**Kick-off: 2.5 kW servo motor**

Our customer builds axis modules for a large packaging-machine manufacturer and renegotiates prices with it every year. They need an AC servo motor with a built-in encoder, without brake or gearbox. Plan for 10,000 a year at a works cost of at most 150 euros, with three per cent a year to be found after launch.

**Duty**
- 7.96 N m continuously at 3,000 rpm, 26.5 N m peak, 6,000 rpm top speed.
- The drive runs on 380 V three-phase and gives 10 A continuously, 30 A peak.
- Air at 40 °C; the motor is bolted to an aluminium plate of 400 x 400 x 20 mm.
- 686 N across the shaft, 22.5 mm in front of the mounting face, together with 196 N along it. Bearings must last 10,000 h at 3,000 rpm.
- The modules are washed and may stand in water: IP67, shaft included.
- Rotor inertia at most 5 kg cm2, since the axis starts and stops all day.

**Fit**
- Flange 100 mm square, pilot 95 h7 and 5 mm high, four M8 screws on a 115 mm circle, driven from the motor's side.
- Shaft 24 h6, ending 45 mm in front of the mounting face, with an 8 mm key.
- At most 210 mm behind the mounting face, and 105 mm above the axis without cable plugs.
- At most 7 kg; one fitter lifts it into place.

**Connections**
- The customer keeps its cables: a four-pole MIL-DTL-5015 plug, shell size 18, for power, and a seven-pole M16 plug for the encoder.
- Absolute position at 17 bits a turn, over RS-485 on 5 V. A battery in the cable keeps the count of turns.

We machine, grind, wind, press and assemble in house. Our suppliers cast, forge, extrude, stamp, sinter, mould plastics and rubber, heat-treat, plate, paint and populate circuit boards. Bearings, seals and fasteners come from stock.

**Design reasoning**

**How much motor fits between four bolts**

The bolt circle sets the diameter. An M8 head on a 115 mm circle reaches in to 57.5 - 6.5 = 51 mm from the axis, and a driver must get to it from behind. So I run a channel down each corner of a square body, with its floor at 50 mm. A 4 mm wall leaves 46 mm, and the stator is 92 mm across.

The bore is 52 mm and the stack 80 mm. At 7.96 N m the shear in the air gap is 7.96 / (2π x 0.026² x 0.08) = 23 kPa, high for a motor without a fan, so its heat must be tested. A 60 mm stack would need 31 kPa and run hotter. A 100 mm stack would run cooler but breaks the inertia limit. The 50.4 mm rotor over 80 mm of steel has about 3.75 kg cm2, and shaft and rings add 0.7. At 100 mm that becomes 5.4.

I take ten poles on twelve teeth, with one coil round each tooth. A winding that spans several slots has longer heads, which use length and copper without giving torque. Four coils of 28 turns make 112 turns a phase. With an estimated 0.88 mWb a pole and a winding factor of 0.933, that gives 0.98 N m per ampere: 8.2 A at rated torque and 27 A at peak. The voltage between lines is 59 V per 1,000 rpm, so 354 V at 6,000 rpm. That is close to the supply, and the top speed is for light torque.

**Getting the copper in**

Finished coils nearly touch in the middle of each slot, so no needle can pass between them in a closed core. Separate teeth would solve that, at the price of handling twelve stacks. I keep one stack as a chain instead. The die shears the yoke between teeth and leaves a thin web as a hinge, 0.4 mm thick when finished. Opened flat, the chain gives the needle 6 mm between coils. Then the core closes, its seam is welded and its rim ground.

The sheets are 0.35 mm electrical steel, 229 to a stack. The rotor sheet is blanked from the middle of the stator sheet, so it costs no extra strip; this is one of the main savings towards 150 euros. Folded liners and moulded PPS end pieces insulate each tooth. A ring-shaped circuit board takes all 24 coil ends and makes the series links and the star point, where hand-made links would need 24 ends sleeved and joined. Its copper tracks aren't in the model yet and must be laid out.

The rotor core has ten flats and carries 20 bonded magnets, 3.7 mm thick, under a 0.2 mm aramid band. That leaves a running gap of 0.6 mm. At 6,000 rpm a 13.5 g magnet pulls with 0.0135 x 0.023 x 628² = 122 N, or 0.23 MPa on its bond.

**One casting from flange to rear joint**

An extruded body with a separate front plate is cheap per metre, but adds a joint to seal and a second set of fits between pilot and stator. I cast flange, front bearing hub and body as one piece. Its corner ribs are about 11 mm thick, where pressure die-casting tends to leave pores that could leak. So the housing is gravity die-cast A356, and only the thinner shield, bearing cover and connector pedestal are pressure die-cast in A380.

The stator is shrunk in with at least 0.1 mm. Aluminium outgrows steel by about 9.5 millionths a kelvin, so the fit lasts for 0.1 / (92 x 0.0000095) = 114 K above 20 °C, to 134 °C. A 3 mm pin in a groove of the rim clocks the stator and backs the fit: 26.5 / 0.046 = 576 N, or 81 MPa in shear.

**Shaft, bearings and water**

The front bearing must pass over a 24 mm shaft end, so its bore is 25 mm: a 6205. Its middle lies 35 mm behind the radial load and 129.5 mm ahead of the rear bearing. It therefore carries 686 x 164.5 / 129.5 = 871 N, and the rear one 185 N. With 196 N of thrust and 75 N of preload the equivalent load is about 1.0 kN. Against a rating of 14 kN that gives 2,700 million turns, or 15,000 h at 3,000 rpm.

At 52 mm outside, this bearing can't pass the stator, so it enters from the flange side under a screwed cover. The rear 6204 floats on a wave washer, because the warm housing grows about 0.1 mm more than the shaft. Both bearings have C3 clearance and high-temperature grease.

The C45 shaft is lightly loaded: 686 x 35 = 24 N m bends it with 16 MPa at the front bearing, or about 50 with its notches, against some 250 in fatigue. Peak torque puts 26,500 / 12 = 2.2 kN on the key, or 31 MPa on the 24 x 3 mm of its straight flank in the hub. A pressed collar of hardened stainless steel clamps the front inner ring and is the track for a fluororubber lip seal. O-rings or flat gaskets close the other joints.

**Where the cables leave**

A power receptacle facing up behind the encoder would add at least its 35 mm flange: 186 + 35 = 221 mm, over the limit. It goes on top, on a 21 mm pedestal. This puts its rim 94.8 mm above the axis and leaves room for each lead to lie in a loop, so the receptacle can be lifted 30 mm while the crimped pins are pushed home. Three phase leads rise from the board through a notch and a rubber-lined window. The earth lead ends on a screw in the housing. Four long M3 screws hold receptacle and pedestal together.

For the encoder I weigh an optical disc against a magnet and sensor chip. The disc needs a clean, dry space and a narrow gap. The magnet tolerates grease mist and a 1.5 mm gap, and is cheaper. It sits in a brass hub on the shaft's tail, with a steel sleeve round it that screens it and carries the board. A moulded PBT cap covers both and holds the small receptacle. Seven wires lie folded behind the board, so the cap can be drawn off before the plug is released.

**Building and opening it**

The wound, varnished stator drops into the heated housing along its pin. The leads go through the window, then the grommet over them, and the front bearing goes in from the flange. The rotor is built and balanced on its shaft, with the rear bearing and magnet hub pressed on. It stands upright while the housing is lowered over it, and the front bearing is pressed home by its inner ring. Collar, cover, rear shield, pedestal and encoder follow. In service, four screws free the cap and three the encoder board; after a change the angle offset must be stored again.

**Check**

- Continuous torque: the current is met at 8.2 A of 10. Copper loses about 3 x 8.2² x 0.5 = 100 W, and all losses come to about 165 W. I estimate up to 110 °C at the housing and 135 °C in the winding; to be tested on the plate. A housing that hot burns a hand at a touch, so it carries a hot-surface sign on each side, and its manual calls for a guard open to the air wherever the module leaves the motor within reach.
- Peak torque: about 27 A of 30 before saturation, whose share must be worked out from the field; to be tested.
- Top speed: 354 V of 380 V at no load; usable torque there to be tested, once the buyer confirms that the drive can weaken the field.
- Bearing life: met by calculation at 15,000 h of 10,000 needed; grease life at this heat to be tested.
- IP67: to be tested, above all at the lip seal, which runs at 9.4 m/s at top speed.
- Inertia: met, about 4.4 kg cm2 of 5.
- Flange 100 mm, pilot 95 h7 x 5, bolts on 115 mm, shaft 24 h6 x 45, 8 mm key and shell 18 power plug: met. Encoder plug: not shown. The receptacle is M16 x 1, but the standard series is M16 x 0.75; the buyer must name its thread.
- Length: met, 186 mm of 210. Height: met, 94.8 mm of 105.
- Mass: met by estimate, 6.3 kg of 7.
- 17 bits, RS-485 and the battery-backed count: missed so far. The wires and the board's space are there, but the model has no circuit. Sensor chip, turn counter and RS-485 driver have still to be chosen for air at 100 °C and laid out on the board.
- Cost: not costed, nor are the three per cent a year found; both need suppliers' quotes before release. The shared sheet, the single casting, the connection board and the magnetic encoder serve it.

Two weak spots remain. The winding has no temperature sensor, so it relies on the drive's overload model. Unless the buyer can set that to this winding, a sensor must be added. The pedestal's screw holes open into the motor, so there it stays dry only as long as the O-ring under each screw's head holds; the thread lock must be a grade that seals too.

design.py (build123d, millimetres) builds the pieces and their assembly, and ends with product, the parts list, where each made piece names the folder of its shop programs. Its other words: bodies: what moves as one, the first standing still; joins: how the copies of a body hold; joints: a tree, each at 0 in the pose drawn; cables: drawn only; order: each copy with the way it comes from, and how far; show: about six seconds of the product at work; stands: false if it is held, hung or bolted down; mounted: what a wall, door or bench holds; in_place: wound, tied or threaded where it sits; carries: the load of its use; yearly: how many are made in a year; spec: the ratings, loads, sizes and flows of such a product; drives: what moves each axis; tools: tool points with their payload; tolerances: datums, sizes and fits that matter, by piece. Part 1 of 2:

FILE: design.py
"""AC servo motor: 100 mm frame, 2.5 kW, 10 poles on 12 teeth, 17-bit magnetic encoder, IP67.

Round pieces have their own z along the motor axis, towards the rear, and their own y upward.
Names that end in _AT are distances from the mounting face.
"""
import math

from build123d import *


# Housing
FRAME = 100
FLANGE_T = 10
FLANGE_CORNER = 14
FLANGE_DRAFT = 0.7  # the flange's back leaves the die sideways
HOUSING_L = 137
FLAT_W = 60  # side faces, between the corner channels
CHANNEL_FLOOR_R = 50
CHANNEL_ROOT = 31.2  # where a channel's wall meets its floor
CHANNEL_EDGE = 0.8
CHANNEL_BLEND = 2.3
FLANGE_BLEND = 1.3  # ends short of an M8 bolt's head
BOLT_CIRCLE = 115
BOLT_HOLE = 9
JACK_HOLE = (-34.7, 46.2)  # M4, to push the motor off its pilot
PILOT_D = 95  # IEC 60072 spigot, h7
PILOT_H = 5
NOSE_RECESS_D = 87
NOSE_RECESS_H = 3.5
NOSE_HUB_D = 60
NOSE_HUB_END_AT = 22.8
NOSE_WEB_T = 5.5
NOSE_BORE = 45  # shoulder for the front bearing
CORE_D = 89.6  # the room as cast
CAST_DRAFT = 3
WINDOW = (15, 7.4)  # way for the phase leads
WINDOW_AT = 125.5
GROMMET_WALL = 0.8  # and its lip
GROMMET_DEPTH = 4.5
GROMMET_FIT = 0.3
LEAD_IN = 0.5
EDGE_BREAK = 0.4  # on the flange's rim and at the mouths of its holes
SEAT_CORNER = 0.25
RELIEF = 0.3  # depth of the DIN 509 E undercuts
RELIEF_W = 2.2
RELIEF_R = 0.5
STATOR_PIN = (3, 6, 5.2, 1.8)  # ISO 8746: shank, length, head and its height; it clocks the stator and backs its fit
STATOR_PIN_AT = 105  # under the pedestal

# Bearings and shaft seal: bore, outside, width, inner ring's outside
FRONT_BEARING = (25, 52, 15, 33.6)  # 6205
REAR_BEARING = (20, 47, 14, 28.6)  # 6204
FRONT_BEARING_AT = 5
REAR_BEARING_AT = 135
FRONT_SHOULDER_AT = FRONT_BEARING_AT + FRONT_BEARING[2]
WAVE_AT = REAR_BEARING_AT + REAR_BEARING[2]
WAVE = (39.2, 46.6, 0.5, 2.2)  # bore, outside, sheet, working height; FREE 3.8, 75 N
CREEP_RING = 46.5  # O-ring that keeps the floating outer ring from creeping in its warm seat
CREEP_RING_AT = REAR_BEARING_AT + REAR_BEARING[2] / 2
SEAL = (30, 42, 7)  # DIN 3760 AS, its sprung lip towards the oil or water outside
SEAL_FIT = 0.3  # of its rubber case in the bore
SEAL_AT = 2.5  # its back

# Bearing cover: clamps the front bearing's outer ring and carries the seal
COVER_D = 76
COVER_T = 4
COVER_AT = 0.3 - PILOT_H  # just behind the pilot's face
COVER_GAP = 0.4  # under its flange, so that the screws, at 1.5 N m, draw on the bearing alone
COVER_POCKET_D = 78
COVER_FLOOR_AT = COVER_AT + COVER_T + COVER_GAP
COVER_PLAY = 0.04
COVER_LEDGE = (38, 1.2)  # bore and thickness of the seal's stop
COVER_RING = 49.5
COVER_RING_AT = 2.2
COVER_SCREW_CIRCLE = 65
COVER_THREAD = 9
COVER_BOSS = (10, 14)  # round each thread in the housing: diameter, and where it ends

# Shaft collar: clamps the inner ring, is the seal's track, and gives a hub its shoulder
SHOULDER_AT = -PILOT_H - 1
TRACK_L = FRONT_BEARING_AT - SHOULDER_AT
TRACK_BORE = 24.97  # holds 3 kN at the least
TRACK_EDGE = 0.3
TRACK_LEAD = (0.4, 1.2)  # leads the seal's lips on

# Rear shield
SHIELD_T = 8
SHIELD_DRAFT = 1
SHIELD_EDGE = 0.4
SHIELD_BOSS_D = 81
SHIELD_BOSS_H = 2.5
SHIELD_BOSS_EDGE = 0.3
SHIELD_SCREW_CIRCLE = 106
SHIELD_SCREW_ANGLE = 60
SHIELD_THREAD = 9  # depth in the housing
SPIGOT_H = 3.5
SPIGOT_PLAY = 0.04  # 0.007 to 0.05 with its tolerances
SHIELD_POCKET_D = 87
SHIELD_POCKET_H = 5
SHIELD_HUB_D = 55.4  # pilot for the cap
SHIELD_HUB_MOUTH = 2.5
SHIELD_END_AT = 157
SHIELD_BORE = 24
CAP_BOSS_D = 8
RIB_T = 4
CAP_THREAD = 7
RING_CORD = 1.5  # all O-rings
RING_GROOVE = (2, 1.15)  # width and depth
SHIELD_RING = 93
CAP_RING = 57

# Encoder cap
CAP_AT = HOUSING_L + SHIELD_T + SHIELD_BOSS_H
CAP_L = 38.5
SKIRT_D = (80, 78.4)
SKIRT_H = 9.5
CUP_D = 61.4
CUP_DRAFT = 1.3
CAP_EDGE = 2
CAP_WALL = 2.5
CAP_BORE = (56.2, 55)
CUP_FILLET = 1  # inside
SKIRT_FILLET = 1.3  # inside, half the wall
CAP_RIB = 1.6  # at its root
CAP_RIB_ROOT = 0.5
CAP_BOSS_WALL = 1.6  # round each screw, at its root
CAP_SCREW_CIRCLE = 71
GATE_MARK = (3.2, 1.6, 0.3)  # dimple, nub, depth
TOWER_W = 23
TOWER_BLEND = 0.8
TOWER_L = 22.5
TOWER_TOP = 47
TOWER_BORE = 15.8
TOWER_PILOT = (2, 19)  # blind cored holes for the thread-forming screws
TOWER_AT = CAP_AT + CAP_L - TOWER_L / 2
MOULD_DRAFT = 1

# Power pedestal
PEDESTAL_AT = 115
PEDESTAL_BASE = 38.4
PEDESTAL_TOP = 36.2
PEDESTAL_H = 21
PEDESTAL_CORNER = 4
PEDESTAL_ROOM = 32.4
PEDESTAL_ROOF = 2.5
PEDESTAL_HOLE = 26
PEDESTAL_STOP = 28.3  # ring inside the upper gasket, on which the receptacle seats
PEDESTAL_DRAFT = 2.5  # inside
PEDESTAL_BOSS_D = 7.4
GASKET_W = 36.3
GASKET_CORNER = 3
GASKET_WEB = 3.05
GASKET_T = 1  # free
GASKET_GAP = 0.8  # as squeezed
EARTH_STUD = (-11.5, 3)  # across and along the motor, from the pedestal's middle

# Receptacles: the large one is MIL-DTL-5015, shell 18, insert 18-10, thread 1 1/8-18 UNEF
POWER = dict(flange=35, corner=4.5, t=3.2, holes=27, hole=3.2, thread=28.6, pitch=1.41, turns=10, neck=3.4, high=23, rim=26.4, bore=24.4, tail=25.4, deep=4, floor=6, pin=2.4, tip=20.7, cup=2, gasket=28.6)
SIGNAL = dict(flange=21.6, corner=2.4, t=1.6, holes=16.5, hole=2.7, thread=16, pitch=1, turns=4, neck=1.2, high=8.2, rim=13.4, bore=11.6, tail=14, deep=4, floor=0.5, pin=1, tip=5.3, cup=8, gasket=14.2)
POWER_PINS = [(u * 4, v * 4) for u in (-1, 1) for v in (-1, 1)]
SIGNAL_PINS = sorted([(0, 0)] + [(3.4 * math.cos(math.radians(a)), 3.4 * math.sin(math.radians(a))) for a in range(10, 360, 60)])
CUP_L = 4  # a pin's crimp barrel or solder cup; those of the power pins lie sunk in the insert
EARTH_PIN = POWER_PINS[0]
EARTH_STRAP = (2.5, 0.5)  # bonds that pin to the shell
INSERT_BOND = 0.04
PIN_FIT = 0.03
SIGNAL_GASKET = (0.5, 0.4)  # free and squeezed

LABEL = (36, 20, 0.1)
LABEL_CORNER = 1
LABEL_AT = 62
HOT_SIGN = 25  # side of the warning triangle
HOT_SIGN_AT = 100

# Stator
# The core is a chain of twelve teeth. It is bent open and wound flat, where the needle has 6 mm between two coils; then it is closed, its seam welded and its rim ground.
SHEET = 0.35
SHEETS = 229
STACK = SHEETS * SHEET
STACK_AT = 33.5
STATOR_D = 92
SHRINK_FIT = 0.1  # at the least; with its tolerances the fit stays tight to 134 C
STATOR_BORE = 52
TEETH = 12
TOOTH_W = 8
SLOT_TOP = 28  # from the axis, along the slot's middle
SLOT_FLOOR = 40  # from the axis, along the tooth
SLOT_MOUTH = 3
JOINT = 0.02  # sheared through the yoke and pushed back flat
HINGE = (2.6, 0.7, 0.4)  # length and width of the relief that ends a joint, and the web outside it
SEAM_ANGLE = 255
SEAM_GROOVE = 2.2  # keeps the weld under the rim
PIN_GROOVE = (3.2, 2.3)
INTERLOCK_H = 0.2  # half-sheared pegs, each clinched in the pit of the next sheet
INTERLOCK_D = 2
STATOR_PEG_CIRCLE = 75  # one at the root of each tooth
LINER_T = 0.2
LINER_CUFF = 3  # creepage to the stack's ends
LINER_L = STACK + 2 * LINER_CUFF
LINER_PLAY = 0.03  # from the slot's middle
LINER_LAP = (37, 40.6)  # along the slot's middle, where its two flaps lie on each other
FLAP_OUT = 10  # the long flap runs on past each end of the stack, and parts the phases there
INSULATOR_T = 1.4
SADDLE_R = 1.25
SADDLE_H = LINER_CUFF + LINER_T + SADDLE_R
INNER_FENCE = (26.4, 27.5, 10.4)  # from and to along the tooth, and width
OUTER_FENCE = (SLOT_FLOOR, SLOT_FLOOR + INSULATOR_T, 19)
FENCE_H = 9
FENCE_DRAFT = 0.5
POST = (41.6, 8.7)  # carries the connection board
POST_D = 3
POST_H = 15

# Coil: 28 turns in four nested layers
WIRE = 1.24  # 1.29 over its grade 2 enamel, turn lying on turn
WIRE_BARE = 1.2
WIRE_PITCH = 1.3
FIRST_TURN = 28.75
LAYERS = [(0, 1, 9), (7.5, -1, 7), (1, 1, 8), (7.5, -1, 4)]  # first place in pitches, way, turns
LAYER_LIFT = 1.5  # the wire crosses over at the rear end, where each layer stands clear of the last
CLIMB_LIFT = 1.3
WIRE_TIP = 1

# Connection board
LINK_BOARD_T = 2
LINK_BOARD_D = (54.4, 88)
LINK_BOARD_AT = STACK_AT + STACK + POST_H
WIRE_HOLE = 1.5
LEAD_PADS = {"U": (0, 29.3), "V": (-17, 32), "W": (18, 31.5)}
LEAD_HOLE = 1.9
LEAD_D = 2
LEAD_BEND = 6
LEAD_PITCH = 4
LEAD_NOTCH = (14, 38.5, 1.5)  # the leads' way to the window: width, floor from the axis, corners

# Shaft and rotor
SHAFT_D = 24  # h6, IEC 60072 shaft end
SHAFT_OUT = 45
RAMP_AT = SHOULDER_AT + 0.2  # leads bearing and collar on
KEY = (8, 7, 32)  # DIN 6885 A
KEYWAY_DEPTH = 4
KEYWAY_W = 7.98  # N9
KEY_AT = -25
END_THREAD = (8, 16, 21)  # DIN 332 DS M8: thread, its depth, depth drilled
END_DRILL = 6.8
CENTRE_HOLE = 3
BEARING_FIT = 0.01  # near the top of k5
ABUTMENT_D = 31
COLLAR_D = 34
COLLAR_W = 4.5
CORE_SEAT_D = 30
RING_FIT = 0.07  # still tight at 110 C
NECK_D = 25.6
TAIL_D = 8
TAIL_FIT = 0.025
TAIL_AT = WAVE_AT + 1
TAIL_L = 9
CORE_BORE = 30.15  # room for retaining compound, which also fills the key's play
CORE_KEYWAY = (4, 2)
CORE_TAB = (3.9, 1.6)
ROTOR_PEG_CIRCLE = 36.6  # one under every second pole
POLES = 10
CORE_FLAT = 21.5
NIB_H = 1.2
MAGNET_W = 13.2
MAGNET_T = 3.7
MAGNET_L = 40
MAGNET_ROWS = 2
BAND_T = 0.2
BALANCE_D = 49
BALANCE_T = 4
BALANCE_EDGE = 0.4
BALANCE_RELIEF = (40, 0.4)  # clears the last sheet's pegs

# Encoder
HUB_D = 14
HUB_EDGE = 0.3
SENSE_MAGNET = (10, 2.5)
SENSOR_H = 1.2
SENSOR_GAP = 1.5  # 1.1 to 2 with six lengths at 0.05, the magnet, the chip and the clamped bearing's own play
SLEEVE_D = 45
SLEEVE_PLAY = 0.04
SLEEVE_BORE = 28
SLEEVE_H = 10
SLEEVE_RIM = 1.4
SLEEVE_EDGE = 0.3
SLEEVE_SUNK = 1.5
SLEEVE_AT = SHIELD_END_AT - SLEEVE_SUNK
ENCODER_D = 42
BOARD_T = 1.6
ENCODER_AT = SLEEVE_AT + SLEEVE_H
ENCODER_SCREW_CIRCLE = 34
HUB_L = ENCODER_AT - SENSOR_H - SENSOR_GAP - TAIL_AT
HEADER = (12, 4.25, 4.2)  # JST GH, seven ways
HEADER_Y = -14.5
HEADER_PITCH = 1.25
PLUG_TOP = 7.3
LATCH = (4, 0.4, 0.45)  # width, arm, barb
LATCH_AT = 1.8  # where the barbs meet, above the board

# Fasteners
M3_CLEAR = 3.4
M4_CLEAR = 4.5
M3_WASHER = (3.1, 5.6, 1)  # DIN 7980
M4_WASHER = (4.1, 7, 1.2)
M4_SUNK = (9, 12, 2.5)  # ISO 10642: head, length, socket
LUG = (6, 0.8, 11, 5, 3.9)  # DIN 46234 3-2.5: ring, sheet, reach, barrel length and diameter

UP = (Align.CENTER, Align.CENTER, Align.MIN)
DOWN = (Align.CENTER, Align.CENTER, Align.MAX)


def slope(degrees):
    return math.tan(math.radians(degrees))


def turned(point, degrees):
    c, s = math.cos(math.radians(degrees)), math.sin(math.radians(degrees))
    return (point[0] * c - point[1] * s, point[0] * s + point[1] * c, *point[2:])


def on_circle(diameter, count, first):
    return [turned((diameter / 2, 0), first + 360 * k / count) for k in range(count)]


def on_square(side):
    return [(u * side / 2, v * side / 2) for u, v in ((1, 1), (-1, 1), (-1, -1), (1, -1))]


BOLT_HOLES = on_circle(BOLT_CIRCLE, 4, 45)
JACK_HOLES = [JACK_HOLE, turned(JACK_HOLE, 180)]
SHIELD_SCREWS = on_circle(SHIELD_SCREW_CIRCLE, 4, SHIELD_SCREW_ANGLE)
CAP_SCREWS = on_circle(CAP_SCREW_CIRCLE, 4, 45)
COVER_SCREWS = on_circle(COVER_SCREW_CIRCLE, 4, 0)
ENCODER_SCREWS = on_circle(ENCODER_SCREW_CIRCLE, 3, 90)
TOOTH_ANGLES = [90 + 360 * k / TEETH for k in range(TEETH)]
HALF_SLOT = 180 / TEETH


def outline(corners, plane=Plane.XY):
    """A sketch through corners (x, y) or (x, y, radius)."""
    with BuildSketch(plane) as sketch:
        with BuildLine():
            Polyline(*[c[:2] for c in corners], close=True)
        make_face()
        for x, y, radius in [c for c in corners if len(c) == 3]:
            fillet(sketch.vertices().sort_by_distance((x, y, 0))[0], radius)
    return sketch.sketch


def undercut(r, shoulder, way, depth=RELIEF, stock=0):
    """DIN 509 E undercut in a seat of radius r, from the seat to the shoulder, which lies on the side way."""
    start = shoulder - way * RELIEF_W
    return [(r + stock, start - way * stock / slope(15)), (r - depth, start + way * abs(depth) / slope(15)), (r - depth, shoulder, RELIEF_R)]


def lead_in(r, end, way, stock=0, drop=LEAD_IN, length=1):
    """The cone that leads onto a seat of radius r, which lies on the side way of end."""
    return [(r - drop, end), (r + stock, end + way * length * (drop + stock) / drop)]


# ---------------------------------------------------------------- housing and rear shield

def channel_corners():
    """One wall of a corner channel, seen along the axis."""
    past = FRAME / 2 + 3
    side = [(FLAT_W / 2 - CHANNEL_EDGE - 3, past), (FLAT_W / 2, FRAME / 2 - CHANNEL_EDGE)]
    root = (CHANNEL_ROOT, math.sqrt(CHANNEL_FLOOR_R**2 - CHANNEL_ROOT**2))
    return side + [root]


def channel_sketch():
    wall = channel_corners()
    other = [c[::-1] for c in reversed(wall)]
    with BuildSketch() as sketch:
        with BuildLine():
            Polyline(*other, (wall[0][1], wall[0][1]), *wall)
            RadiusArc(wall[-1], other[0], CHANNEL_FLOOR_R)
        make_face()
        fillet(sketch.vertices().sort_by_distance((0, 0, 0))[:2], CHANNEL_BLEND)
    return sketch.sketch


def corner_channels():
    """The four channels that give a driver its way to the mounting bolts."""
    back = Plane((BOLT_HOLES[0][0], 0, FLANGE_T), z_dir=(slope(FLANGE_DRAFT), 0, 1))
    with BuildPart() as channel:
        extrude(channel_sketch(), amount=HOUSING_L + 3)
        split(bisect_by=back, keep=Keep.TOP)
        end = channel.faces().sort_by(Axis.Z)[0]
        fillet([e for e in end.edges() if min(e.center().X, e.center().Y) < BOLT_HOLES[0][0] - 2], FLANGE_BLEND)
        mirror(about=Plane.YZ)
        mirror(about=Plane.XZ)
    return channel.part


def nose_bore():
    """Pocket for the cover, and seat of the front bearing."""
    r, pocket = FRONT_BEARING[1] / 2, COVER_POCKET_D / 2
    return [(pocket, -PILOT_H), (pocket, COVER_FLOOR_AT, SEAT_CORNER), (r + LEAD_IN, COVER_FLOOR_AT), (r, COVER_FLOOR_AT + 2 * LEAD_IN),
            (r, FRONT_SHOULDER_AT, SEAT_CORNER), (NOSE_BORE / 2, FRONT_SHOULDER_AT), (NOSE_BORE / 2, NOSE_HUB_END_AT)]


def winding_room():
    """Cast room round the bearing hub, ahead of the stator."""
    foot = NOSE_HUB_D / 2 + (NOSE_HUB_END_AT - NOSE_WEB_T) * slope(CAST_DRAFT / 2)
    return [(NOSE_HUB_D / 2, NOSE_HUB_END_AT, 1.5), (foot, NOSE_WEB_T, 3), (CORE_D / 2, NOSE_WEB_T, 3)]


def cover_bosses():
    with BuildPart() as bosses:
        with BuildSketch(Plane.XY.offset(NOSE_WEB_T - 1)):
            with Locations(*COVER_SCREWS):
                Circle(COVER_BOSS[0] / 2 + 0.5)
        extrude(amount=COVER_BOSS[1] - NOSE_WEB_T + 1, taper=CAST_DRAFT)
        fillet(bosses.edges().group_by(Axis.Z)[-1], 1.5)
        Cylinder(NOSE_HUB_D / 2 - 2, NOSE_HUB_END_AT, align=UP, mode=Mode.SUBTRACT)
    return bosses.part


def stator_seat():
    r = STATOR_D / 2
    return [(CORE_D / 2, STACK_AT), *undercut(r, STACK_AT, -1, -RELIEF)[::-1], (r, HOUSING_L - LEAD_IN), (r + LEAD_IN, HOUSING_L)]


def nose_recess(stock=0):
    """The cast recess inside the pilot's rim."""
    floor, lean, rim = NOSE_RECESS_H - PILOT_H, slope(20), NOSE_RECESS_D / 2
    return [(0, -PILOT_H - stock), (0, floor), (rim - NOSE_RECESS_H * lean, floor, 1.5), (rim + stock * lean, -PILOT_H - stock)]


TOP_FACE = Plane((0, FRAME / 2, PEDESTAL_AT), x_dir=(-1, 0, 0), z_dir=(0, 1, 0))


def make_housing():
    with BuildPart() as housing:
        with BuildSketch():
            RectangleRounded(FRAME, FRAME, FLANGE_CORNER)
        extrude(amount=HOUSING_L)
        chamfer(housing.edges().group_by(Axis.Z)[0], EDGE_BREAK)
        add(corner_channels(), mode=Mode.SUBTRACT)
        Cylinder(PILOT_D / 2, PILOT_H, align=DOWN)
        chamfer(housing.edges().group_by(Axis.Z)[0], LEAD_IN)
        revolve(outline(nose_recess(), Plane.XZ), Axis.Z, mode=Mode.SUBTRACT)
        inside = [(0, -PILOT_H), *nose_bore(), *winding_room(), *stator_seat(), (0, HOUSING_L)]
        revolve(outline(inside, Plane.XZ), Axis.Z, mode=Mode.SUBTRACT)
        add(cover_bosses())
        with Locations(*[(x, y, COVER_FLOOR_AT) for x, y in COVER_SCREWS]):
            Cylinder(4 / 2, COVER_THREAD, align=UP, mode=Mode.SUBTRACT)
            Cylinder(3.3 / 2, COVER_THREAD + 2, align=UP, mode=Mode.SUBTRACT)
        for holes, size in ((BOLT_HOLES, BOLT_HOLE), (JACK_HOLES, 4)):
            with Locations(*holes):
                Cylinder(size / 2, FLANGE_T + 1, align=UP, mode=Mode.SUBTRACT)
                Cone(size / 2 + EDGE_BREAK, size / 2, EDGE_BREAK, align=UP, mode=Mode.SUBTRACT)
        with Locations(*[(x, y, FLANGE_T - EDGE_BREAK) for x, y in BOLT_HOLES]):
            Cone(BOLT_HOLE / 2, BOLT_HOLE / 2 + 2 * EDGE_BREAK, 2 * EDGE_BREAK, align=UP, mode=Mode.SUBTRACT)
        with Locations(*[(x, y, HOUSING_L) for x, y in SHIELD_SCREWS]):
            Cylinder(4 / 2, SHIELD_THREAD, align=DOWN, mode=Mode.SUBTRACT)
            Cylinder(3.3 / 2, SHIELD_THREAD + 2, align=DOWN, mode=Mode.SUBTRACT)
        with BuildSketch(TOP_FACE):
            with Locations((0, WINDOW_AT - PEDESTAL_AT)):
                SlotOverall(*WINDOW)
            with Locations(*on_square(POWER["holes"]), (-EARTH_STUD[0], EARTH_STUD[1])):
                Circle(3 / 2)
            with Locations((0, STATOR_PIN_AT - PEDESTAL_AT)):
                Circle(STATOR_PIN[0] / 2)
        extrude(amount=-FLANGE_T, mode=Mode.SUBTRACT)
    return housing.part


def cover_bore():
    """Seat of the seal, its stop, and the relief that leaves only the outer ring pressed."""
    r, ledge, relief, step = SEAL[1] / 2, COVER_LEDGE[0] / 2, NOSE_BORE / 2, SEAL_AT + COVER_LEDGE[1]
    return [(r + LEAD_IN, COVER_AT), (r, COVER_AT + 2 * LEAD_IN), (r, SEAL_AT, SEAT_CORNER), (ledge, SEAL_AT), (ledge, step), (relief, step, SEAT_CORNER), (relief, FRONT_BEARING_AT)]


def cover_spigot():
    r = (FRONT_BEARING[1] - COVER_PLAY) / 2
    return [(r - LEAD_IN, FRONT_BEARING_AT), (r, FRONT_BEARING_AT - LEAD_IN), (r, COVER_AT + COVER_T, SEAT_CORNER), (COVER_D / 2, COVER_AT + COVER_T)]


COVER_GROOVE_D = FRONT_BEARING[1] - 2 * RING_GROOVE[1]


def make_bearing_cover():
    rim = (COVER_D / 2 - COVER_T * slope(CAST_DRAFT), COVER_AT)
    with BuildPart() as cover:
        revolve(outline([*cover_bore(), *cover_spigot(), rim], Plane.XZ), Axis.Z)
        with BuildSketch(Plane.XY.offset(COVER_RING_AT)):
            Circle(COVER_D / 2)
            Circle(COVER_GROOVE_D / 2, mode=Mode.SUBTRACT)
        extrude(amount=RING_GROOVE[0] / 2, both=True, mode=Mode.SUBTRACT)
        with Locations(Plane((0, 0, COVER_AT), z_dir=(0, 0, -1))):
            with Locations(*COVER_SCREWS):
                CounterSinkHole(M4_CLEAR / 2, M4_SUNK[0] / 2, COVER_T + 1, counter_sink_angle=90)
    return cover.part


def shield_plate():
    with BuildSketch() as plate:
        Rectangle(FRAME, FRAME)
        with PolarLocations(0, 4):
            add(channel_sketch(), mode=Mode.SUBTRACT)
    return plate.sketch


def shield_slab():
    with BuildPart() as slab:
        extrude(shield_plate(), amount=SHIELD_T, taper=SHIELD_DRAFT)
        fillet(slab.faces().sort_by(Axis.Z)[-1].edges(), SHIELD_EDGE)
    return slab.part


def shield_pocket():
    """Cast room between spigot and bearing hub."""
    hub, lean = SHIELD_HUB_D / 2 - LEAD_IN, slope(CAST_DRAFT)
    return [(hub, -SHIELD_HUB_MOUTH), (hub + (SHIELD_HUB_MOUTH + SHIELD_POCKET_H) * lean, SHIELD_POCKET_H, 1.5),
            (SHIELD_POCKET_D / 2 - (SPIGOT_H + SHIELD_POCKET_H) * lean, SHIELD_POCKET_H, 1.5), (SHIELD_POCKET_D / 2, -SPIGOT_H)]


def shield_bore():
    r, floor = REAR_BEARING[1] / 2, WAVE_AT + WAVE[3] - HOUSING_L
    return [(r + LEAD_IN, -SHIELD_HUB_MOUTH), (r, LEAD_IN - SHIELD_HUB_MOUTH), (r, floor, SEAT_CORNER), (SHIELD_BORE / 2, floor)]


def shield_register():
    """Seat of the encoder sleeve."""
    r, end = SLEEVE_D / 2, SHIELD_END_AT - HOUSING_L
    return [(r + 0.3, end), (r, end - 0.3), (r, end - SLEEVE_SUNK, SEAT_CORNER), (SHIELD_BORE / 2, end - SLEEVE_SUNK)]


def shield_boss():
    r = SHIELD_BOSS_D / 2
    return [(r + SHIELD_BOSS_H + 0.3, SHIELD_T), (r + 0.15, SHIELD_T, SHIELD_BOSS_H - 0.2), (r, SHIELD_T + SHIELD_BOSS_H)]


def cap_seat_edge():
    """The chamfer round the cap's seat, from the seat outward."""
    r, seat = SHIELD_BOSS_D / 2, SHIELD_T + SHIELD_BOSS_H
    return [(r - SHIELD_BOSS_EDGE, seat), (r + SHIELD_BOSS_EDGE, seat - 2 * SHIELD_BOSS_EDGE)]


def shield_ribs():
    """Four ribs, each with a boss for a cap screw."""
    with BuildSketch(Plane.XY.offset(SHIELD_POCKET_H + 1)) as ribs:
        with PolarLocations(CAP_SCREW_CIRCLE / 2, 4, 45):
            Rectangle(SHIELD_POCKET_D / 2 - REAR_BEARING[1] / 2 - 1, RIB_T)
            Circle(CAP_BOSS_D / 2 + 0.3)
    return ribs.sketch


def make_rear_shield():
    spigot, hub, seat, end = (STATOR_D - SPIGOT_PLAY) / 2, SHIELD_HUB_D / 2, CAP_AT - HOUSING_L, SHIELD_END_AT - HOUSING_L
    with BuildPart() as shield:
        add(shield_slab())
        rounds = [(0, -SPIGOT_H), (spigot - LEAD_IN, -SPIGOT_H), (spigot, LEAD_IN - SPIGOT_H), (spigot, SHIELD_T), *shield_boss(),
                  (hub, seat), (hub, end - LEAD_IN), (hub - LEAD_IN, end), (0, end)]
        revolve(outline(rounds, Plane.XZ), Axis.Z)
        revolve(outline([*cap_seat_edge(), (cap_seat_edge()[1][0], seat)], Plane.XZ), Axis.Z, mode=Mode.SUBTRACT)
        hollow = [(0, -SPIGOT_H), (0, end), *shield_register(), *shield_bore()[::-1], *shield_pocket()]
        revolve(outline(hollow, Plane.XZ), Axis.Z, mode=Mode.SUBTRACT)
        extrude(shield_ribs(), amount=-SHIELD_POCKET_H - 1, taper=CAST_DRAFT)
        with Locations((0, 0, CREEP_RING_AT - HOUSING_L)):
            Cylinder(CREEP_RING / 2 + RING_CORD, RING_GROOVE[0], mode=Mode.SUBTRACT)
        for ring, z in ((SHIELD_RING, 0), (CAP_RING, seat - RING_GROOVE[1])):
            with BuildSketch(Plane.XY.offset(z)):
                Circle((ring + RING_CORD + RING_GROOVE[0]) / 2)
                Circle((ring + RING_CORD - RING_GROOVE[0]) / 2, mode=Mode.SUBTRACT)
            extrude(amount=RING_GROOVE[1], mode=Mode.SUBTRACT)
        with Locations(*SHIELD_SCREWS):
            Cylinder(M4_CLEAR / 2, SHIELD_T, align=UP, mode=Mode.SUBTRACT)
        with Locations(*[(x, y, seat) for x, y in CAP_SCREWS]):
            Cylinder(3 / 2, CAP_THREAD, align=DOWN, mode=Mode.SUBTRACT)
            Cylinder(2.5 / 2, CAP_THREAD + 1.3, align=DOWN, mode=Mode.SUBTRACT)
        with Locations(*ENCODER_SCREWS):
            Cylinder(3 / 2, end, align=UP, mode=Mode.SUBTRACT)
    return shield.part


# ---------------------------------------------------------------- cap and pedestal

TOWER_FACE = Plane((0, TOWER_TOP, TOWER_AT - CAP_AT), x_dir=(-1, 0, 0), z_dir=(0, 1, 0))


def cup_radius(z):
    return CUP_D / 2 - (z - SKIRT_H) * slope(CUP_DRAFT)


def cap_skin():
    front = CAP_L - TOWER_L
    with BuildPart() as skin:
        with BuildSketch(Plane.XY.offset(front - 1)) as section:
            with Locations(Rot(0, 0, 90)):
                Circle(cup_radius(front - 1))
            Rectangle(TOWER_W, TOWER_TOP + 5, align=(Align.CENTER, Align.MIN))
            fillet(section.vertices().group_by(Axis.Y)[-2], TOWER_BLEND)
        extrude(amount=TOWER_L + 1, taper=CUP_DRAFT)
        split(bisect_by=TOWER_FACE, keep=Keep.BOTTOM)
        fillet([e for e in skin.faces().sort_by(Axis.Z)[-1].edges() if e.center().Y < TOWER_TOP - 1], CAP_EDGE)
        split(bisect_by=Plane((0, TOWER_TOP, front), z_dir=(0, -slope(MOULD_DRAFT), 1)), keep=Keep.TOP)
        cup = [(0, 0), (SKIRT_D[0] / 2, 0), (SKIRT_D[1] / 2, SKIRT_H, 0.8), (CUP_D / 2, SKIRT_H, 0.6), (cup_radius(front), front), (0, front)]
        revolve(outline(cup, Plane.YZ), Axis.Z)
    return skin.part


def skirt_ribs():
    """Eight ribs across the skirt's hollow; every second one carries a screw's boss."""
    with BuildPart() as ribs:
        with BuildSketch(Plane.XY.offset(SKIRT_H - CAP_WALL + CAP_RIB_ROOT)) as section:
            with PolarLocations(CAP_SCREW_CIRCLE / 2, 8):
                Rectangle(2 * SKIRT_H, CAP_RIB)
            with Locations(*CAP_SCREWS):
                Circle(M3_CLEAR / 2 + CAP_BOSS_WALL)
            fillet([v for v in section.vertices() if CUP_D / 2 < math.hypot(v.X, v.Y) < CAP_SCREW_CIRCLE / 2], CAP_RIB_ROOT + 0.1)
        extrude(amount=-SKIRT_H, taper=MOULD_DRAFT)
    return ribs.part


def skirt_pockets():
    """They keep the skirt's wall even."""
    inner, outer, deep = CUP_D / 2, SKIRT_D[0] / 2 - CAP_WALL, SKIRT_H - CAP_WALL
    lean = deep * slope(MOULD_DRAFT)
    with BuildPart() as pockets:
        revolve(outline([(inner, 0), (outer, 0), (outer - lean, deep, SKIRT_FILLET), (inner + lean, deep, SKIRT_FILLET)], Plane.XZ), Axis.Z)
        add(skirt_ribs(), mode=Mode.SUBTRACT)
        fillet([e for e in pockets.edges(Select.NEW) if e.center().Z > 1], CAP_RIB_ROOT)
    return pockets.part


def cap_room():
    """The encoder's room, the skirt's pockets and the screws' holes."""
    with BuildPart() as room:
        revolve(outline([(0, 0), (CAP_BORE[0] / 2, 0), (CAP_BORE[1] / 2, CAP_L - CAP_WALL, CUP_FILLET), (0, CAP_L - CAP_WALL)], Plane.XZ), Axis.Z)
        add(skirt_pockets())
        with Locations(*CAP_SCREWS):
            Cone(M3_CLEAR / 2 + 0.1, M3_CLEAR / 2, SKIRT_H, align=UP)
    return room.part


def tower_room():
    """Way for the harness, and holes for the receptacle's screws."""
    deep = TOWER_TOP - CAP_BORE[1] / 2 + 2.5
    with BuildPart(TOWER_FACE) as room:
        Cone(TOWER_BORE / 2 - deep * slope(MOULD_DRAFT), TOWER_BORE / 2, deep, align=DOWN)
        with Locations(*on_square(SIGNAL["holes"])):
            Cone(TOWER_PILOT[0] / 2 - 0.12, TOWER_PILOT[0] / 2 + 0.05, TOWER_PILOT[1], align=DOWN)
    return room.part


def make_encoder_cap():
    with BuildPart() as cap:
        add(cap_skin())
        add(cap_room(), mode=Mode.SUBTRACT)
        add(tower_room(), mode=Mode.SUBTRACT)
        with BuildSketch(Plane.XY.offset(CAP_L)):
            Circle(GATE_MARK[0] / 2)
            Circle(GATE_MARK[1] / 2, mode=Mode.SUBTRACT)
        extrude(amount=-GATE_MARK[2], mode=Mode.SUBTRACT)
    return cap.part


def pedestal_room():
    """The rim round the gasket's recess stands on the housing, metal on metal."""
    with BuildPart() as room:
        with BuildSketch():
            RectangleRounded(GASKET_W + 0.1, GASKET_W + 0.1, GASKET_CORNER)
        extrude(amount=GASKET_GAP)
        with BuildSketch() as hollow:
            Rectangle(PEDESTAL_ROOM, PEDESTAL_ROOM)
            with Locations(*on_square(POWER["holes"])):
                Circle(PEDESTAL_BOSS_D / 2, mode=Mode.SUBTRACT)
            Circle(POWER["holes"] / math.sqrt(2), mode=Mode.INTERSECT)
        extrude(amount=PEDESTAL_H - PEDESTAL_ROOF, taper=PEDESTAL_DRAFT)
        fillet(room.edges().group_by(Axis.Z)[-1], 0.8)
        with Locations((0, 0, PEDESTAL_H - PEDESTAL_ROOF)):
            Cone(PEDESTAL_HOLE / 2 + 0.15, PEDESTAL_HOLE / 2, PEDESTAL_ROOF + GASKET_GAP, align=UP)
        with Locations(*on_square(POWER["holes"])):
            Cone(M3_CLEAR / 2 + 0.45, M3_CLEAR / 2 - 0.05, PEDESTAL_H, align=UP)
    return room.part


def pedestal_skin():
    with BuildPart() as skin:
        with BuildSketch():
            RectangleRounded(PEDESTAL_BASE, PEDESTAL_BASE, PEDESTAL_CORNER)
        extrude(amount=PEDESTAL_H, taper=math.degrees(math.atan((PEDESTAL_BASE - PEDESTAL_TOP) / 2 / PEDESTAL_H)))
        fillet(skin.edges().group_by(Axis.Z)[-1], 0.5)
        Cylinder(PEDESTAL_STOP / 2, PEDESTAL_H + GASKET_GAP, align=UP)
    return skin.part


def make_power_pedestal():
    with BuildPart() as pedestal:
        add(pedestal_skin())
        add(pedestal_room(), mode=Mode.SUBTRACT)
    return pedestal.part


def gasket_opening():
    side, lobe = GASKET_W / 2 - GASKET_WEB, POWER["holes"] / 2 - POWER["hole"] / 2 - GASKET_WEB
    quarter = [(side, lobe, 1.5), (lobe, lobe, POWER["hole"] / 2 + GASKET_WEB), (lobe, side, 1.5)]
    return [turned(c, a) for a in range(0, 360, 90) for c in quarter]


def make_pedestal_gasket():
    with BuildPart() as gasket:
        with BuildSketch():
            RectangleRounded(GASKET_W, GASKET_W, GASKET_CORNER)
            add(outline(gasket_opening()), mode=Mode.SUBTRACT)
            with Locations(*on_square(POWER["holes"])):
                Circle(POWER["hole"] / 2, mode=Mode.SUBTRACT)
        extrude(amount=GASKET_T)
    return gasket.part


def make_lead_grommet():
    """Lines the housing's window, so that the phase leads touch no metal edge."""
    grown = lambda by: (WINDOW[0] + by, WINDOW[1] + by)
    with BuildPart() as grommet:
        with BuildSketch():
            SlotOverall(*grown(2 * GROMMET_WALL))
        extrude(amount=GROMMET_WALL)
        with BuildSketch():
            SlotOverall(*grown(GROMMET_FIT))
        extrude(amount=-GROMMET_DEPTH)
        chamfer(grommet.edges().group_by(Axis.Z)[0], GROMMET_FIT)
        with BuildSketch():
            SlotOverall(*grown(-2 * GROMMET_WALL))
        extrude(amount=GROMMET_DEPTH, both=True, mode=Mode.SUBTRACT)
    return grommet.part


def make_rating_label():
    with BuildPart() as label:
        with BuildSketch():
            RectangleRounded(*LABEL[:2], LABEL_CORNER)
        extrude(amount=LABEL[2])
    return label.part


def make_hot_sign():
    with BuildPart() as sign:
        with BuildSketch():
            add(outline([turned((HOT_SIGN / math.sqrt(3), 0, LABEL_CORNER), a) for a in (90, 210, 330)]))
        extrude(amount=LABEL[2])
    return sign.part


# ---------------------------------------------------------------- stator

def flank(x):
    """Half the width of a slot that lies along x."""
    return x * slope(HALF_SLOT) - TOOTH_W / 2 / math.cos(math.radians(HALF_SLOT))


def floor_at(y):
    """Where the floor of such a slot lies, y beside its middle."""
    return SLOT_FLOOR / math.cos(math.radians(HALF_SLOT)) - abs(y) * slope(HALF_SLOT)


def slot_wall(radius):
    """Under the tooth's tip, along its flank and into the floor."""
    return [(SLOT_TOP, -flank(SLOT_TOP), radius), turned((SLOT_FLOOR, TOOTH_W / 2, radius), -HALF_SLOT)]


def slot_corners():
    half = [(STATOR_BORE / 2 - 1.5, -SLOT_MOUTH / 2), (SLOT_TOP, -SLOT_MOUTH / 2, 0.3), *slot_wall(2 * LINER_T)]
    return [*half, (floor_at(0), 0), *[(c[0], -c[1], *c[2:]) for c in reversed(half)]]


CORE_R = (STATOR_D + SHRINK_FIT) / 2
HINGE_R = CORE_R - HINGE[2] - HINGE[1] / 2
HINGE_ANGLES = [SEAM_ANGLE + 360 * k / TEETH for k in range(1, TEETH)]
STATOR_PEGS = on_circle(STATOR_PEG_CIRCLE, TEETH, 0)
ROTOR_PEGS = on_circle(ROTOR_PEG_CIRCLE, POLES // 2, 270)


def interlocked(sketch, places):
    """A sheet with a pit under each peg."""
    with BuildPart() as sheet:
        extrude(sketch, amount=SHEET)
        with Locations(*places):
            Cylinder(INTERLOCK_D / 2, INTERLOCK_H, align=UP, mode=Mode.SUBTRACT)
            with Locations((0, 0, SHEET)):
                Cylinder(INTERLOCK_D / 2, INTERLOCK_H, align=UP)
    return sheet.part


def make_stator_lamination():
    with BuildSketch() as flat:
        Circle(CORE_R)
        Circle(STATOR_BORE / 2, mode=Mode.SUBTRACT)
        with PolarLocations(0, TEETH, HALF_SLOT):
            add(outline(slot_corners()), mode=Mode.SUBTRACT)
            Rectangle(HINGE_R, JOINT, align=(Align.MIN, Align.CENTER), mode=Mode.SUBTRACT)
        with Locations(*[Rot(0, 0, angle) * Pos(HINGE_R, 0) for angle in HINGE_ANGLES]):
            SlotOverall(*HINGE[:2], rotation=90, mode=Mode.SUBTRACT)
        with Locations(turned((CORE_R, 0), SEAM_ANGLE)):
            Circle(SEAM_GROOVE / 2, mode=Mode.SUBTRACT)
        with Locations((0, CORE_R)):
            RectangleRounded(PIN_GROOVE[0], 2 * PIN_GROOVE[1], 0.3, mode=Mode.SUBTRACT)
    return interlocked(flat.sketch, STATOR_PEGS)


def liner_corners():
    """The liner's outside, from the edge of its long flap round one side of a coil to the edge of its short flap."""
    lap = -2 * LINER_PLAY - LINER_T
    return [(LINER_LAP[1], -LINER_PLAY), (SLOT_TOP, -LINER_PLAY, 2 * LINER_T), *slot_wall(2 * LINER_T), (floor_at(lap), lap, 2 * LINER_T), (LINER_LAP[0], lap)]


def inset(corners, by):
    """The open outline that runs alongside, so far to the left."""
    points = [Vector(*c[:2]) for c in corners]
    lefts = [Vector(0, 0, 1).cross(b - a).normalized() for a, b in zip(points, points[1:])]
    moved = [p + (a + b) * by / (1 + a.dot(b)) for p, a, b in zip(points, lefts[:1] + lefts, lefts + lefts[-1:])]
    return [(p.X, p.Y, *[radius - by for radius in c[2:]]) for p, c in zip(moved, corners)]


FLAP_ROOT = SLOT_TOP + 1


def make_slot_liner():
    """Lies open while its tooth is wound; then the flaps fold over the coil, and the closing core holds them shut."""
    with BuildPart() as liner:
        extrude(outline(liner_corners() + inset(liner_corners(), LINER_T)[::-1]), amount=LINER_L / 2, both=True)
        with Locations((FLAP_ROOT, -LINER_PLAY)):
            Box(LINER_LAP[1] - FLAP_ROOT, LINER_T, STACK + 2 * FLAP_OUT, align=(Align.MIN, Align.MAX, Align.CENTER))
    return liner.part


def saddle_hollow():
    with BuildPart() as hollow:
        with BuildSketch():
            with Locations(((INNER_FENCE[1] + SLOT_FLOOR) / 2, 0)):
                RectangleRounded(SLOT_FLOOR - INNER_FENCE[1] - 0.4, TOOTH_W - 2 * INSULATOR_T, 0.6)
        extrude(amount=SADDLE_H - INSULATOR_T, taper=MOULD_DRAFT)
    return hollow.part


def make_end_insulator():
    """Caps one end of a tooth: a saddle for the wire between two fences."""
    with BuildPart() as insulator:
        with BuildSketch():
            with Locations((INNER_FENCE[1] - 0.5, 0)):
                Rectangle(SLOT_FLOOR - INNER_FENCE[1] + 1, TOOTH_W, align=(Align.MIN, Align.CENTER))
        extrude(amount=SADDLE_H, taper=MOULD_DRAFT)
        fillet(insulator.edges().group_by(Axis.Z)[-1].filter_by(Axis.X), SADDLE_R)
        with BuildSketch():
            for start, end, width in (INNER_FENCE, OUTER_FENCE):
                with Locations(((start + end) / 2, 0)):
                    RectangleRounded(end - start, width, 0.3)
        extrude(amount=FENCE_H, taper=FENCE_DRAFT)
        with Locations(POST):
            Cone(POST_D / 2, POST_D / 2 - POST_H * slope(MOULD_DRAFT), POST_H, align=UP)
        add(saddle_hollow(), mode=Mode.SUBTRACT)
    return insulator.part


def coil_turns():
    """Each turn's place along the tooth, its distance from the tooth's middle, and its layer."""
    nest = WIRE_PITCH * math.sqrt(3) / 2
    return [(FIRST_TURN + WIRE_PITCH * (first + way * k), TOOTH_W / 2 + LINER_T + WIRE / 2 + layer * nest, layer) for layer, (first, way, turns) in enumerate(LAYERS) for k in range(turns)]


def coil_legs():
    """The straight runs of the wire, in the order of winding; quarter circles join them."""
    turns, tip, flat = coil_turns(), STACK + POST_H + LINK_BOARD_T + WIRE_TIP, TOOTH_W / 2 - SADDLE_R
    rear = [STACK + LINER_CUFF + LAYER_LIFT * a[2] + CLIMB_LIFT * (a[2] != b[2]) for a, b in zip(turns, turns[1:])]
    sides = []
    for (u, v, _), start, end in zip(turns, [tip] + rear, rear + [tip]):
        sides += [(Vector(u, -v, start), Vector(u, -v, -LINER_CUFF)), (Vector(u, v, -LINER_CUFF), Vector(u, v, end))]
    legs = sides[:1]
    for (a, b), (c, e) in zip(sides, sides[1:]):
        radius, on, across = abs(b.Y) - flat, (b - a).normalized(), (c - b).normalized()
        legs += [(b + (on + across) * radius, c + (on - across) * radius), (c, e)]
    return legs


def coil_ends(tooth):
    """Where start and finish of a tooth's coil pass the connection board."""
    first, last = coil_turns()[0], coil_turns()[-1]
    return turned((first[0], -first[1]), TOOTH_ANGLES[tooth]), turned(last[:2], TOOTH_ANGLES[tooth])


def make_coil():
    legs = coil_legs()
    with BuildPart() as coil:
        with BuildLine() as path:
            for a, b in legs:
                Line(a, b)
            for (a, b), (c, _) in zip(legs, legs[1:]):
                TangentArc(b, c, tangent=b - a)
        with BuildSketch(Plane(legs[0][0], z_dir=(0, 0, -1))):
            Circle(WIRE / 2)
        sweep(path=path.wire(), clean=False)
    return coil.part


def make_connection_board():
    with BuildPart() as board:
        with BuildSketch():
            Circle(LINK_BOARD_D[1] / 2)
            Circle(LINK_BOARD_D[0] / 2, mode=Mode.SUBTRACT)
            with Locations(*[end for tooth in range(TEETH) for end in coil_ends(tooth)]):
                Circle(WIRE_HOLE / 2, mode=Mode.SUBTRACT)
            with Locations(*LEAD_PADS.values()):
                Circle(LEAD_HOLE / 2, mode=Mode.SUBTRACT)
            with Locations((0, LEAD_NOTCH[1])):
                RectangleRounded(LEAD_NOTCH[0], LEAD_NOTCH[0], LEAD_NOTCH[2], align=(Align.CENTER, Align.MIN), mode=Mode.SUBTRACT)
        extrude(amount=LINK_BOARD_T)
    return board.part


# ---------------------------------------------------------------- rotor

COLLAR_AT = STACK_AT - BALANCE_T
SEAT_END_AT = STACK_AT + STACK + BALANCE_T + 1
END_AT = TAIL_AT + TAIL_L


def shaft_front(stock=0):
    """Outline from the output end to the collar; stock lies on the ground seats."""
    out, seat = SHAFT_D / 2, (FRONT_BEARING[0] + BEARING_FIT) / 2
    ramp = [(r, RAMP_AT + (r - out) / slope(20)) for r in (out + stock, seat + stock)]
    return [*lead_in(out, -SHAFT_OUT, 1, stock, 1), *ramp, *undercut(seat, FRONT_SHOULDER_AT, 1, stock=stock),
            (ABUTMENT_D / 2, FRONT_SHOULDER_AT), (ABUTMENT_D / 2, COLLAR_AT - COLLAR_W - 1.5), (COLLAR_D / 2, COLLAR_AT - COLLAR_W), (COLLAR_D / 2, COLLAR_AT)]


def shaft_rear(stock=0):
    """Outline from the encoder end to the collar."""
    tail, seat, core = (TAIL_D + TAIL_FIT) / 2, (REAR_BEARING[0] + BEARING_FIT) / 2, (CORE_SEAT_D + RING_FIT) / 2
    return [*lead_in(tail, END_AT, -1, stock), *undercut(tail, TAIL_AT, -1, stock=stock), *lead_in(seat, TAIL_AT, -1, stock, length=0.6), *undercut(seat, REAR_BEARING_AT, -1, stock=stock),
            (NECK_D / 2, REAR_BEARING_AT), (NECK_D / 2, SEAT_END_AT, 1), *lead_in(core, SEAT_END_AT, -1, stock), *undercut(core, COLLAR_AT, -1, stock=stock)]


def make_shaft():
    thread, tapped, drilled = END_THREAD
    front_hole = [(0, drilled - SHAFT_OUT), (END_DRILL / 2, drilled - SHAFT_OUT), (END_DRILL / 2, tapped - SHAFT_OUT), (thread / 2, tapped - SHAFT_OUT), (thread / 2, 1 / slope(30) - SHAFT_OUT), (thread / 2 + 1, -SHAFT_OUT)]
    rear_hole = [(CENTRE_HOLE / 2, END_AT), (0, END_AT - CENTRE_HOLE / 2 / slope(30))]
    with BuildPart() as shaft:
        revolve(outline(front_hole + shaft_front() + shaft_rear()[::-1] + rear_hole, Plane.XZ), Axis.Z)
        with BuildSketch(Plane((0, SHAFT_D / 2 - KEYWAY_DEPTH, KEY_AT), x_dir=(0, 0, 1), z_dir=(0, 1, 0))):
            SlotOverall(KEY[2], KEYWAY_W)
        extrude(amount=KEY[1], mode=Mode.SUBTRACT)
        with BuildSketch(Plane((0, CORE_SEAT_D / 2 - CORE_KEYWAY[1], 0), x_dir=(0, 0, 1), z_dir=(0, 1, 0))):
            with Locations(((STACK_AT + SEAT_END_AT) / 2, 0)):
                SlotCenterToCenter(SEAT_END_AT - STACK_AT, CORE_KEYWAY[0])
        extrude(amount=KEY[1], mode=Mode.SUBTRACT)
    return shaft.part


def track_outside(stock=0):
    r = SEAL[0] / 2
    return [*lead_in(r, 0, 1, stock, *TRACK_LEAD), *lead_in(r, TRACK_L, -1, stock, TRACK_EDGE, TRACK_EDGE)[::-1]]


def track_inside(stock=0):
    r = TRACK_BORE / 2
    return [(r + TRACK_EDGE, 0), (r - stock, TRACK_EDGE + stock), (r - stock, TRACK_L - TRACK_EDGE - stock), (r + TRACK_EDGE, TRACK_L)]


def make_shaft_collar():
    with BuildPart() as collar:
        revolve(outline(track_outside() + track_inside()[::-1], Plane.XZ), Axis.Z)
    return collar.part


def rotor_corners():
    """Ten flats, with a nib between each two that sets the magnets' pitch."""
    side = MAGNET_W / 2 + 0.05
    pole = [(CORE_FLAT + NIB_H, -side, 0.25), (CORE_FLAT, -side, 0.15), (CORE_FLAT, side, 0.15), (CORE_FLAT + NIB_H, side, 0.25)]
    return [turned(c, 90 + 360 * k / POLES) for k in range(POLES) for c in pole]


def make_rotor_lamination():
    with BuildSketch() as flat:
        add(outline(rotor_corners()))
        Circle(CORE_BORE / 2, mode=Mode.SUBTRACT)
        with Locations((0, CORE_BORE / 2)):
            RectangleRounded(CORE_TAB[0], 2 * CORE_TAB[1], 0.3)
    return interlocked(flat.sketch, ROTOR_PEGS)


def make_rotor_magnet():
    with BuildPart() as magnet:
        with BuildSketch() as section:
            Circle(CORE_FLAT + MAGNET_T)
            with Locations((CORE_FLAT + MAGNET_T, 0)):
                Rectangle(2 * MAGNET_T, MAGNET_W, mode=Mode.INTERSECT)
            chamfer(section.vertices(), 0.2)
        extrude(amount=MAGNET_L)
    return magnet.part


def make_magnet_band():
    with BuildPart() as band:
        with BuildSketch():
            Circle(CORE_FLAT + MAGNET_T + BAND_T)
            Circle(CORE_FLAT + MAGNET_T, mode=Mode.SUBTRACT)
        extrude(amount=STACK)
    return band.part


def make_balance_ring():
    with BuildPart() as ring:
        with BuildSketch():
            Circle(BALANCE_D / 2)
            Circle(CORE_SEAT_D / 2, mode=Mode.SUBTRACT)
        extrude(amount=BALANCE_T)
        with Locations((0, 0, BALANCE_T)):
            Cylinder(BALANCE_RELIEF[0] / 2, BALANCE_RELIEF[1], align=DOWN, mode=Mode.SUBTRACT)
        rims = ring.edges().filter_by(GeomType.CIRCLE).group_by(SortBy.RADIUS)
        chamfer(rims[0] + rims[-1], BALANCE_EDGE)
    return ring.part

# ---------------------------------------------------------------- encoder

MAGNET_POCKET = SENSE_MAGNET[0] + 0.06  # room for the adhesive


def make_magnet_hub():
    with BuildPart() as hub:
        Cylinder(HUB_D / 2, HUB_L, align=UP)
        Cylinder(TAIL_D / 2, HUB_L, align=UP, mode=Mode.SUBTRACT)
        with Locations((0, 0, HUB_L)):
            Cylinder(MAGNET_POCKET / 2, SENSE_MAGNET[1], align=DOWN, mode=Mode.SUBTRACT)
        rims = hub.edges().filter_by(GeomType.CIRCLE).group_by(Axis.Z)
        chamfer(rims[0] + rims[-1], HUB_EDGE)
    return hub.part


def sleeve_bore():
    r = ENCODER_D / 2 + SEAT_CORNER
    return [(r, SLEEVE_H + SLEEVE_RIM), (r, SLEEVE_H, SEAT_CORNER), (SLEEVE_BORE / 2, SLEEVE_H), (SLEEVE_BORE / 2, 0)]


def make_encoder_sleeve():
    r, top = (SLEEVE_D - SLEEVE_PLAY) / 2, SLEEVE_H + SLEEVE_RIM
    with BuildPart() as sleeve:
        revolve(outline([(r - SLEEVE_EDGE, 0), (r, SLEEVE_EDGE), (r, top - SLEEVE_EDGE), (r - SLEEVE_EDGE, top), *sleeve_bore()], Plane.XZ), Axis.Z)
        with Locations(*ENCODER_SCREWS):
            Cylinder(M3_CLEAR / 2, top, align=UP, mode=Mode.SUBTRACT)
    return sleeve.part


def make_encoder_board():
    with BuildPart() as board:
        with BuildSketch():
            Circle(ENCODER_D / 2)
            with Locations(*ENCODER_SCREWS):
                Circle(3.2 / 2, mode=Mode.SUBTRACT)
        extrude(amount=BOARD_T)
    return board.part


# ---------------------------------------------------------------- bought parts

def make_ring(bore, outside, high, edge=0):
    with BuildPart() as ring:
        with BuildSketch():
            Circle(outside / 2)
            if bore:
                Circle(bore / 2, mode=Mode.SUBTRACT)
        extrude(amount=high)
        if edge:
            chamfer(ring.edges().filter_by(GeomType.CIRCLE).group_by(SortBy.RADIUS)[-1], edge)
    return ring.part


def make_inner_ring(bearing):
    return make_ring(bearing[0], bearing[3], bearing[2])


def make_outer_ring(bearing):
    return make_ring(bearing[3] + 0.5, bearing[1], bearing[2], 0.3)  # with its balls and shields


def make_o_ring(bore):
    with BuildPart() as ring:
        Torus((bore + RING_CORD) / 2, RING_CORD / 2)
    return ring.part


def make_shaft_seal():
    r, room, wide = SEAL[0] / 2, (SEAL[1] + SEAL_FIT - SEAL[0]) / 2, SEAL[2]
    case = [(0.92, 0), (1, 0.1), (1, 0.9), (0.92, 1), (0.76, 1), (0.73, 0.95), (0.73, 0.28)]
    # the lips are drawn as they lie on the shaft, the garter spring and steel insert as part of the rubber
    lips = [(0.3, 0.28), (0.25, 0.42), (0.3, 0.56), (0.41, 0.62), (0.41, 0.72), (0.3, 0.76), (0.36, 0.8), (0.36, 0.88), (0.3, 0.95), (0.23, 0.95), (0, 0.72), (0.2, 0.28), (0.2, 0.18), (0, 0.1), (0, 0.04), (0.22, 0)]
    with BuildPart() as seal:
        revolve(outline([(r + a * room, b * wide) for a, b in case] + [(r + a * wide, b * wide) for a, b in lips], Plane.XZ), Axis.Z)
    return seal.part


def make_wave_washer():
    bore, outside, sheet, high = WAVE
    rise = (high - sheet) / 2
    rim = lambda d: Edge.make_spline([(*turned((d / 2, 0), a), rise + rise * math.cos(math.radians(3 * a))) for a in range(0, 360, 10)], periodic=True)
    with BuildPart() as washer:
        extrude(Face.make_surface_from_curves(rim(bore), rim(outside)), amount=sheet, dir=(0, 0, 1))
    return washer.part


def make_stator_pin():
    d, length, head, high = STATOR_PIN
    with BuildPart() as pin:
        # its ridges are drawn as they lie in the hole
        Cylinder((d + PIN_FIT) / 2, length, align=DOWN)
        chamfer(pin.edges().group_by(Axis.Z)[0], 0.12 * d)
        with BuildSketch(Plane.XZ):
            with BuildLine():
                TangentArc((0, high), (head / 2, 0), tangent=(1, 0))
                Polyline((head / 2, 0), (0, 0), (0, high))
            make_face()
        revolve(axis=Axis.Z)
    return pin.part


def make_key():
    with BuildPart() as key:
        with BuildSketch():
            SlotOverall(KEY[2], KEY[0])
        extrude(amount=KEY[1])
        chamfer(key.edges().group_by(Axis.Z)[0] + key.edges().group_by(Axis.Z)[-1], 0.3)
    return key.part


def make_cap_screw(d, length, head, socket):
    with BuildPart() as screw:
        Cylinder(head / 2, d, align=UP)
        chamfer(screw.edges().group_by(Axis.Z)[-1], 0.1 * d)
        Cylinder(d / 2, length, align=DOWN)
        chamfer(screw.edges().group_by(Axis.Z)[0], 0.12 * d)
        with BuildSketch(Plane.XY.offset(d)):
            RegularPolygon(socket / 2, 6, major_radius=False)
        extrude(amount=-0.55 * d, mode=Mode.SUBTRACT)
    return screw.part


def make_sunk_screw(d, head, length, socket):
    with BuildPart() as screw:
        Cylinder(d / 2, length, align=DOWN)
        chamfer(screw.edges().group_by(Axis.Z)[0], 0.1 * d)
        Cone(d / 2, head / 2, (head - d) / 2, align=DOWN)
        with BuildSketch():
            RegularPolygon(socket / 2, 6, major_radius=False)
        extrude(amount=-0.44 * d, mode=Mode.SUBTRACT)
    return screw.part


def make_pan_screw(d, length, head, high):
    with BuildPart() as screw:
        Cylinder(head / 2, high, align=UP)
        fillet(screw.edges().group_by(Axis.Z)[-1], 0.55 * high)
        Cylinder(d / 2, length, align=DOWN)
        chamfer(screw.edges().group_by(Axis.Z)[0], 0.12 * d)
        with BuildSketch(Plane.XY.offset(high)):
            Rectangle(d, 0.25 * d)
            Rectangle(0.25 * d, d)
        extrude(amount=-0.55 * high, mode=Mode.SUBTRACT)
    return screw.part


def make_spring_washer(bore, outside, high):
    with BuildPart() as washer:
        add(make_ring(bore, outside, high))
        with Locations(Location((outside / 2, 0, high / 2), (30, 0, 0))):
            Box(outside / 2, 0.25, 4 * high, mode=Mode.SUBTRACT)
    return washer.part


def make_earth_lug():
    ring, sheet, reach, barrel, tube = LUG
    with BuildPart() as lug:
        with BuildSketch():
            Circle(ring / 2)
            Rectangle(reach - 1, 2.4, align=(Align.MIN, Align.CENTER))
            Circle(3.2 / 2, mode=Mode.SUBTRACT)
        extrude(amount=sheet)
        with BuildSketch(Plane.YZ.offset(reach)):
            with Locations((0, tube / 2 + 0.05)):
                Circle(tube / 2)
                Circle(tube / 2 - sheet, mode=Mode.SUBTRACT)
        extrude(amount=-barrel)
    return lug.part


def make_receptacle_shell(s):
    r, root, first = s["thread"] / 2, s["thread"] / 2 - 0.55 * s["pitch"], s["t"] + s["neck"]
    thread = [(x, first + (k + f) * s["pitch"]) for k in range(s["turns"]) for x, f in ((root, 0.12), (r, 0.45), (r, 0.57), (root, 0.9))]
    wall = [(s["bore"] / 2, -s["deep"]), (s["tail"] / 2, -s["deep"]), (s["tail"] / 2, s["t"] / 2), (root, s["t"] / 2), *thread, (root, s["high"] - root + s["rim"] / 2), (s["rim"] / 2, s["high"]), (s["bore"] / 2, s["high"])]
    with BuildPart() as shell:
        with BuildSketch():
            RectangleRounded(s["flange"], s["flange"], s["corner"])
            Circle(s["bore"] / 2, mode=Mode.SUBTRACT)
        extrude(amount=s["t"])
        chamfer(shell.faces().sort_by(Axis.Z)[-1].outer_wire().edges(), 0.25)
        with Locations(*on_square(s["holes"])):
            Cylinder(s["hole"] / 2, s["t"], align=UP, mode=Mode.SUBTRACT)
        revolve(outline(wall, Plane.XZ), Axis.Z)
        with Locations((0, -s["bore"] / 2, s["floor"])):
            Box(s["bore"] / 12, s["bore"] / 12, s["high"] - s["floor"] - 1.5, align=UP)  # key for the plug
    return shell.part


def make_earth_strap():
    """Lies in the power insert, from the earth pin's barrel to the shell."""
    with BuildPart() as strap:
        with BuildSketch(Plane.XY.offset(-EARTH_STRAP[1])):
            with Locations(Rot(0, 0, math.degrees(math.atan2(EARTH_PIN[1], EARTH_PIN[0]))) * Pos(math.hypot(*EARTH_PIN), 0)):
                Rectangle(POWER["bore"], EARTH_STRAP[0], align=(Align.MIN, Align.CENTER))
                Circle(0.7 * POWER["pin"], mode=Mode.SUBTRACT)
            Circle(POWER["bore"] / 2, mode=Mode.INTERSECT)
        extrude(amount=EARTH_STRAP[1])
    return strap.part


def make_receptacle_insert(s, pins):
    with BuildPart() as insert:
        with BuildSketch(Plane.XY.offset(-s["deep"])):
            Circle((s["bore"] - INSERT_BOND) / 2)
            with Locations(*pins):
                Circle((s["pin"] - PIN_FIT) / 2, mode=Mode.SUBTRACT)
        extrude(amount=s["deep"] + s["floor"])
        if s is POWER:
            with Locations(*[(x, y, CUP_L - s["cup"]) for x, y in pins]):
                Cylinder(0.7 * s["pin"] + 0.05, s["deep"] + CUP_L, align=DOWN, mode=Mode.SUBTRACT)
            add(make_earth_strap(), mode=Mode.SUBTRACT)
    return insert.part
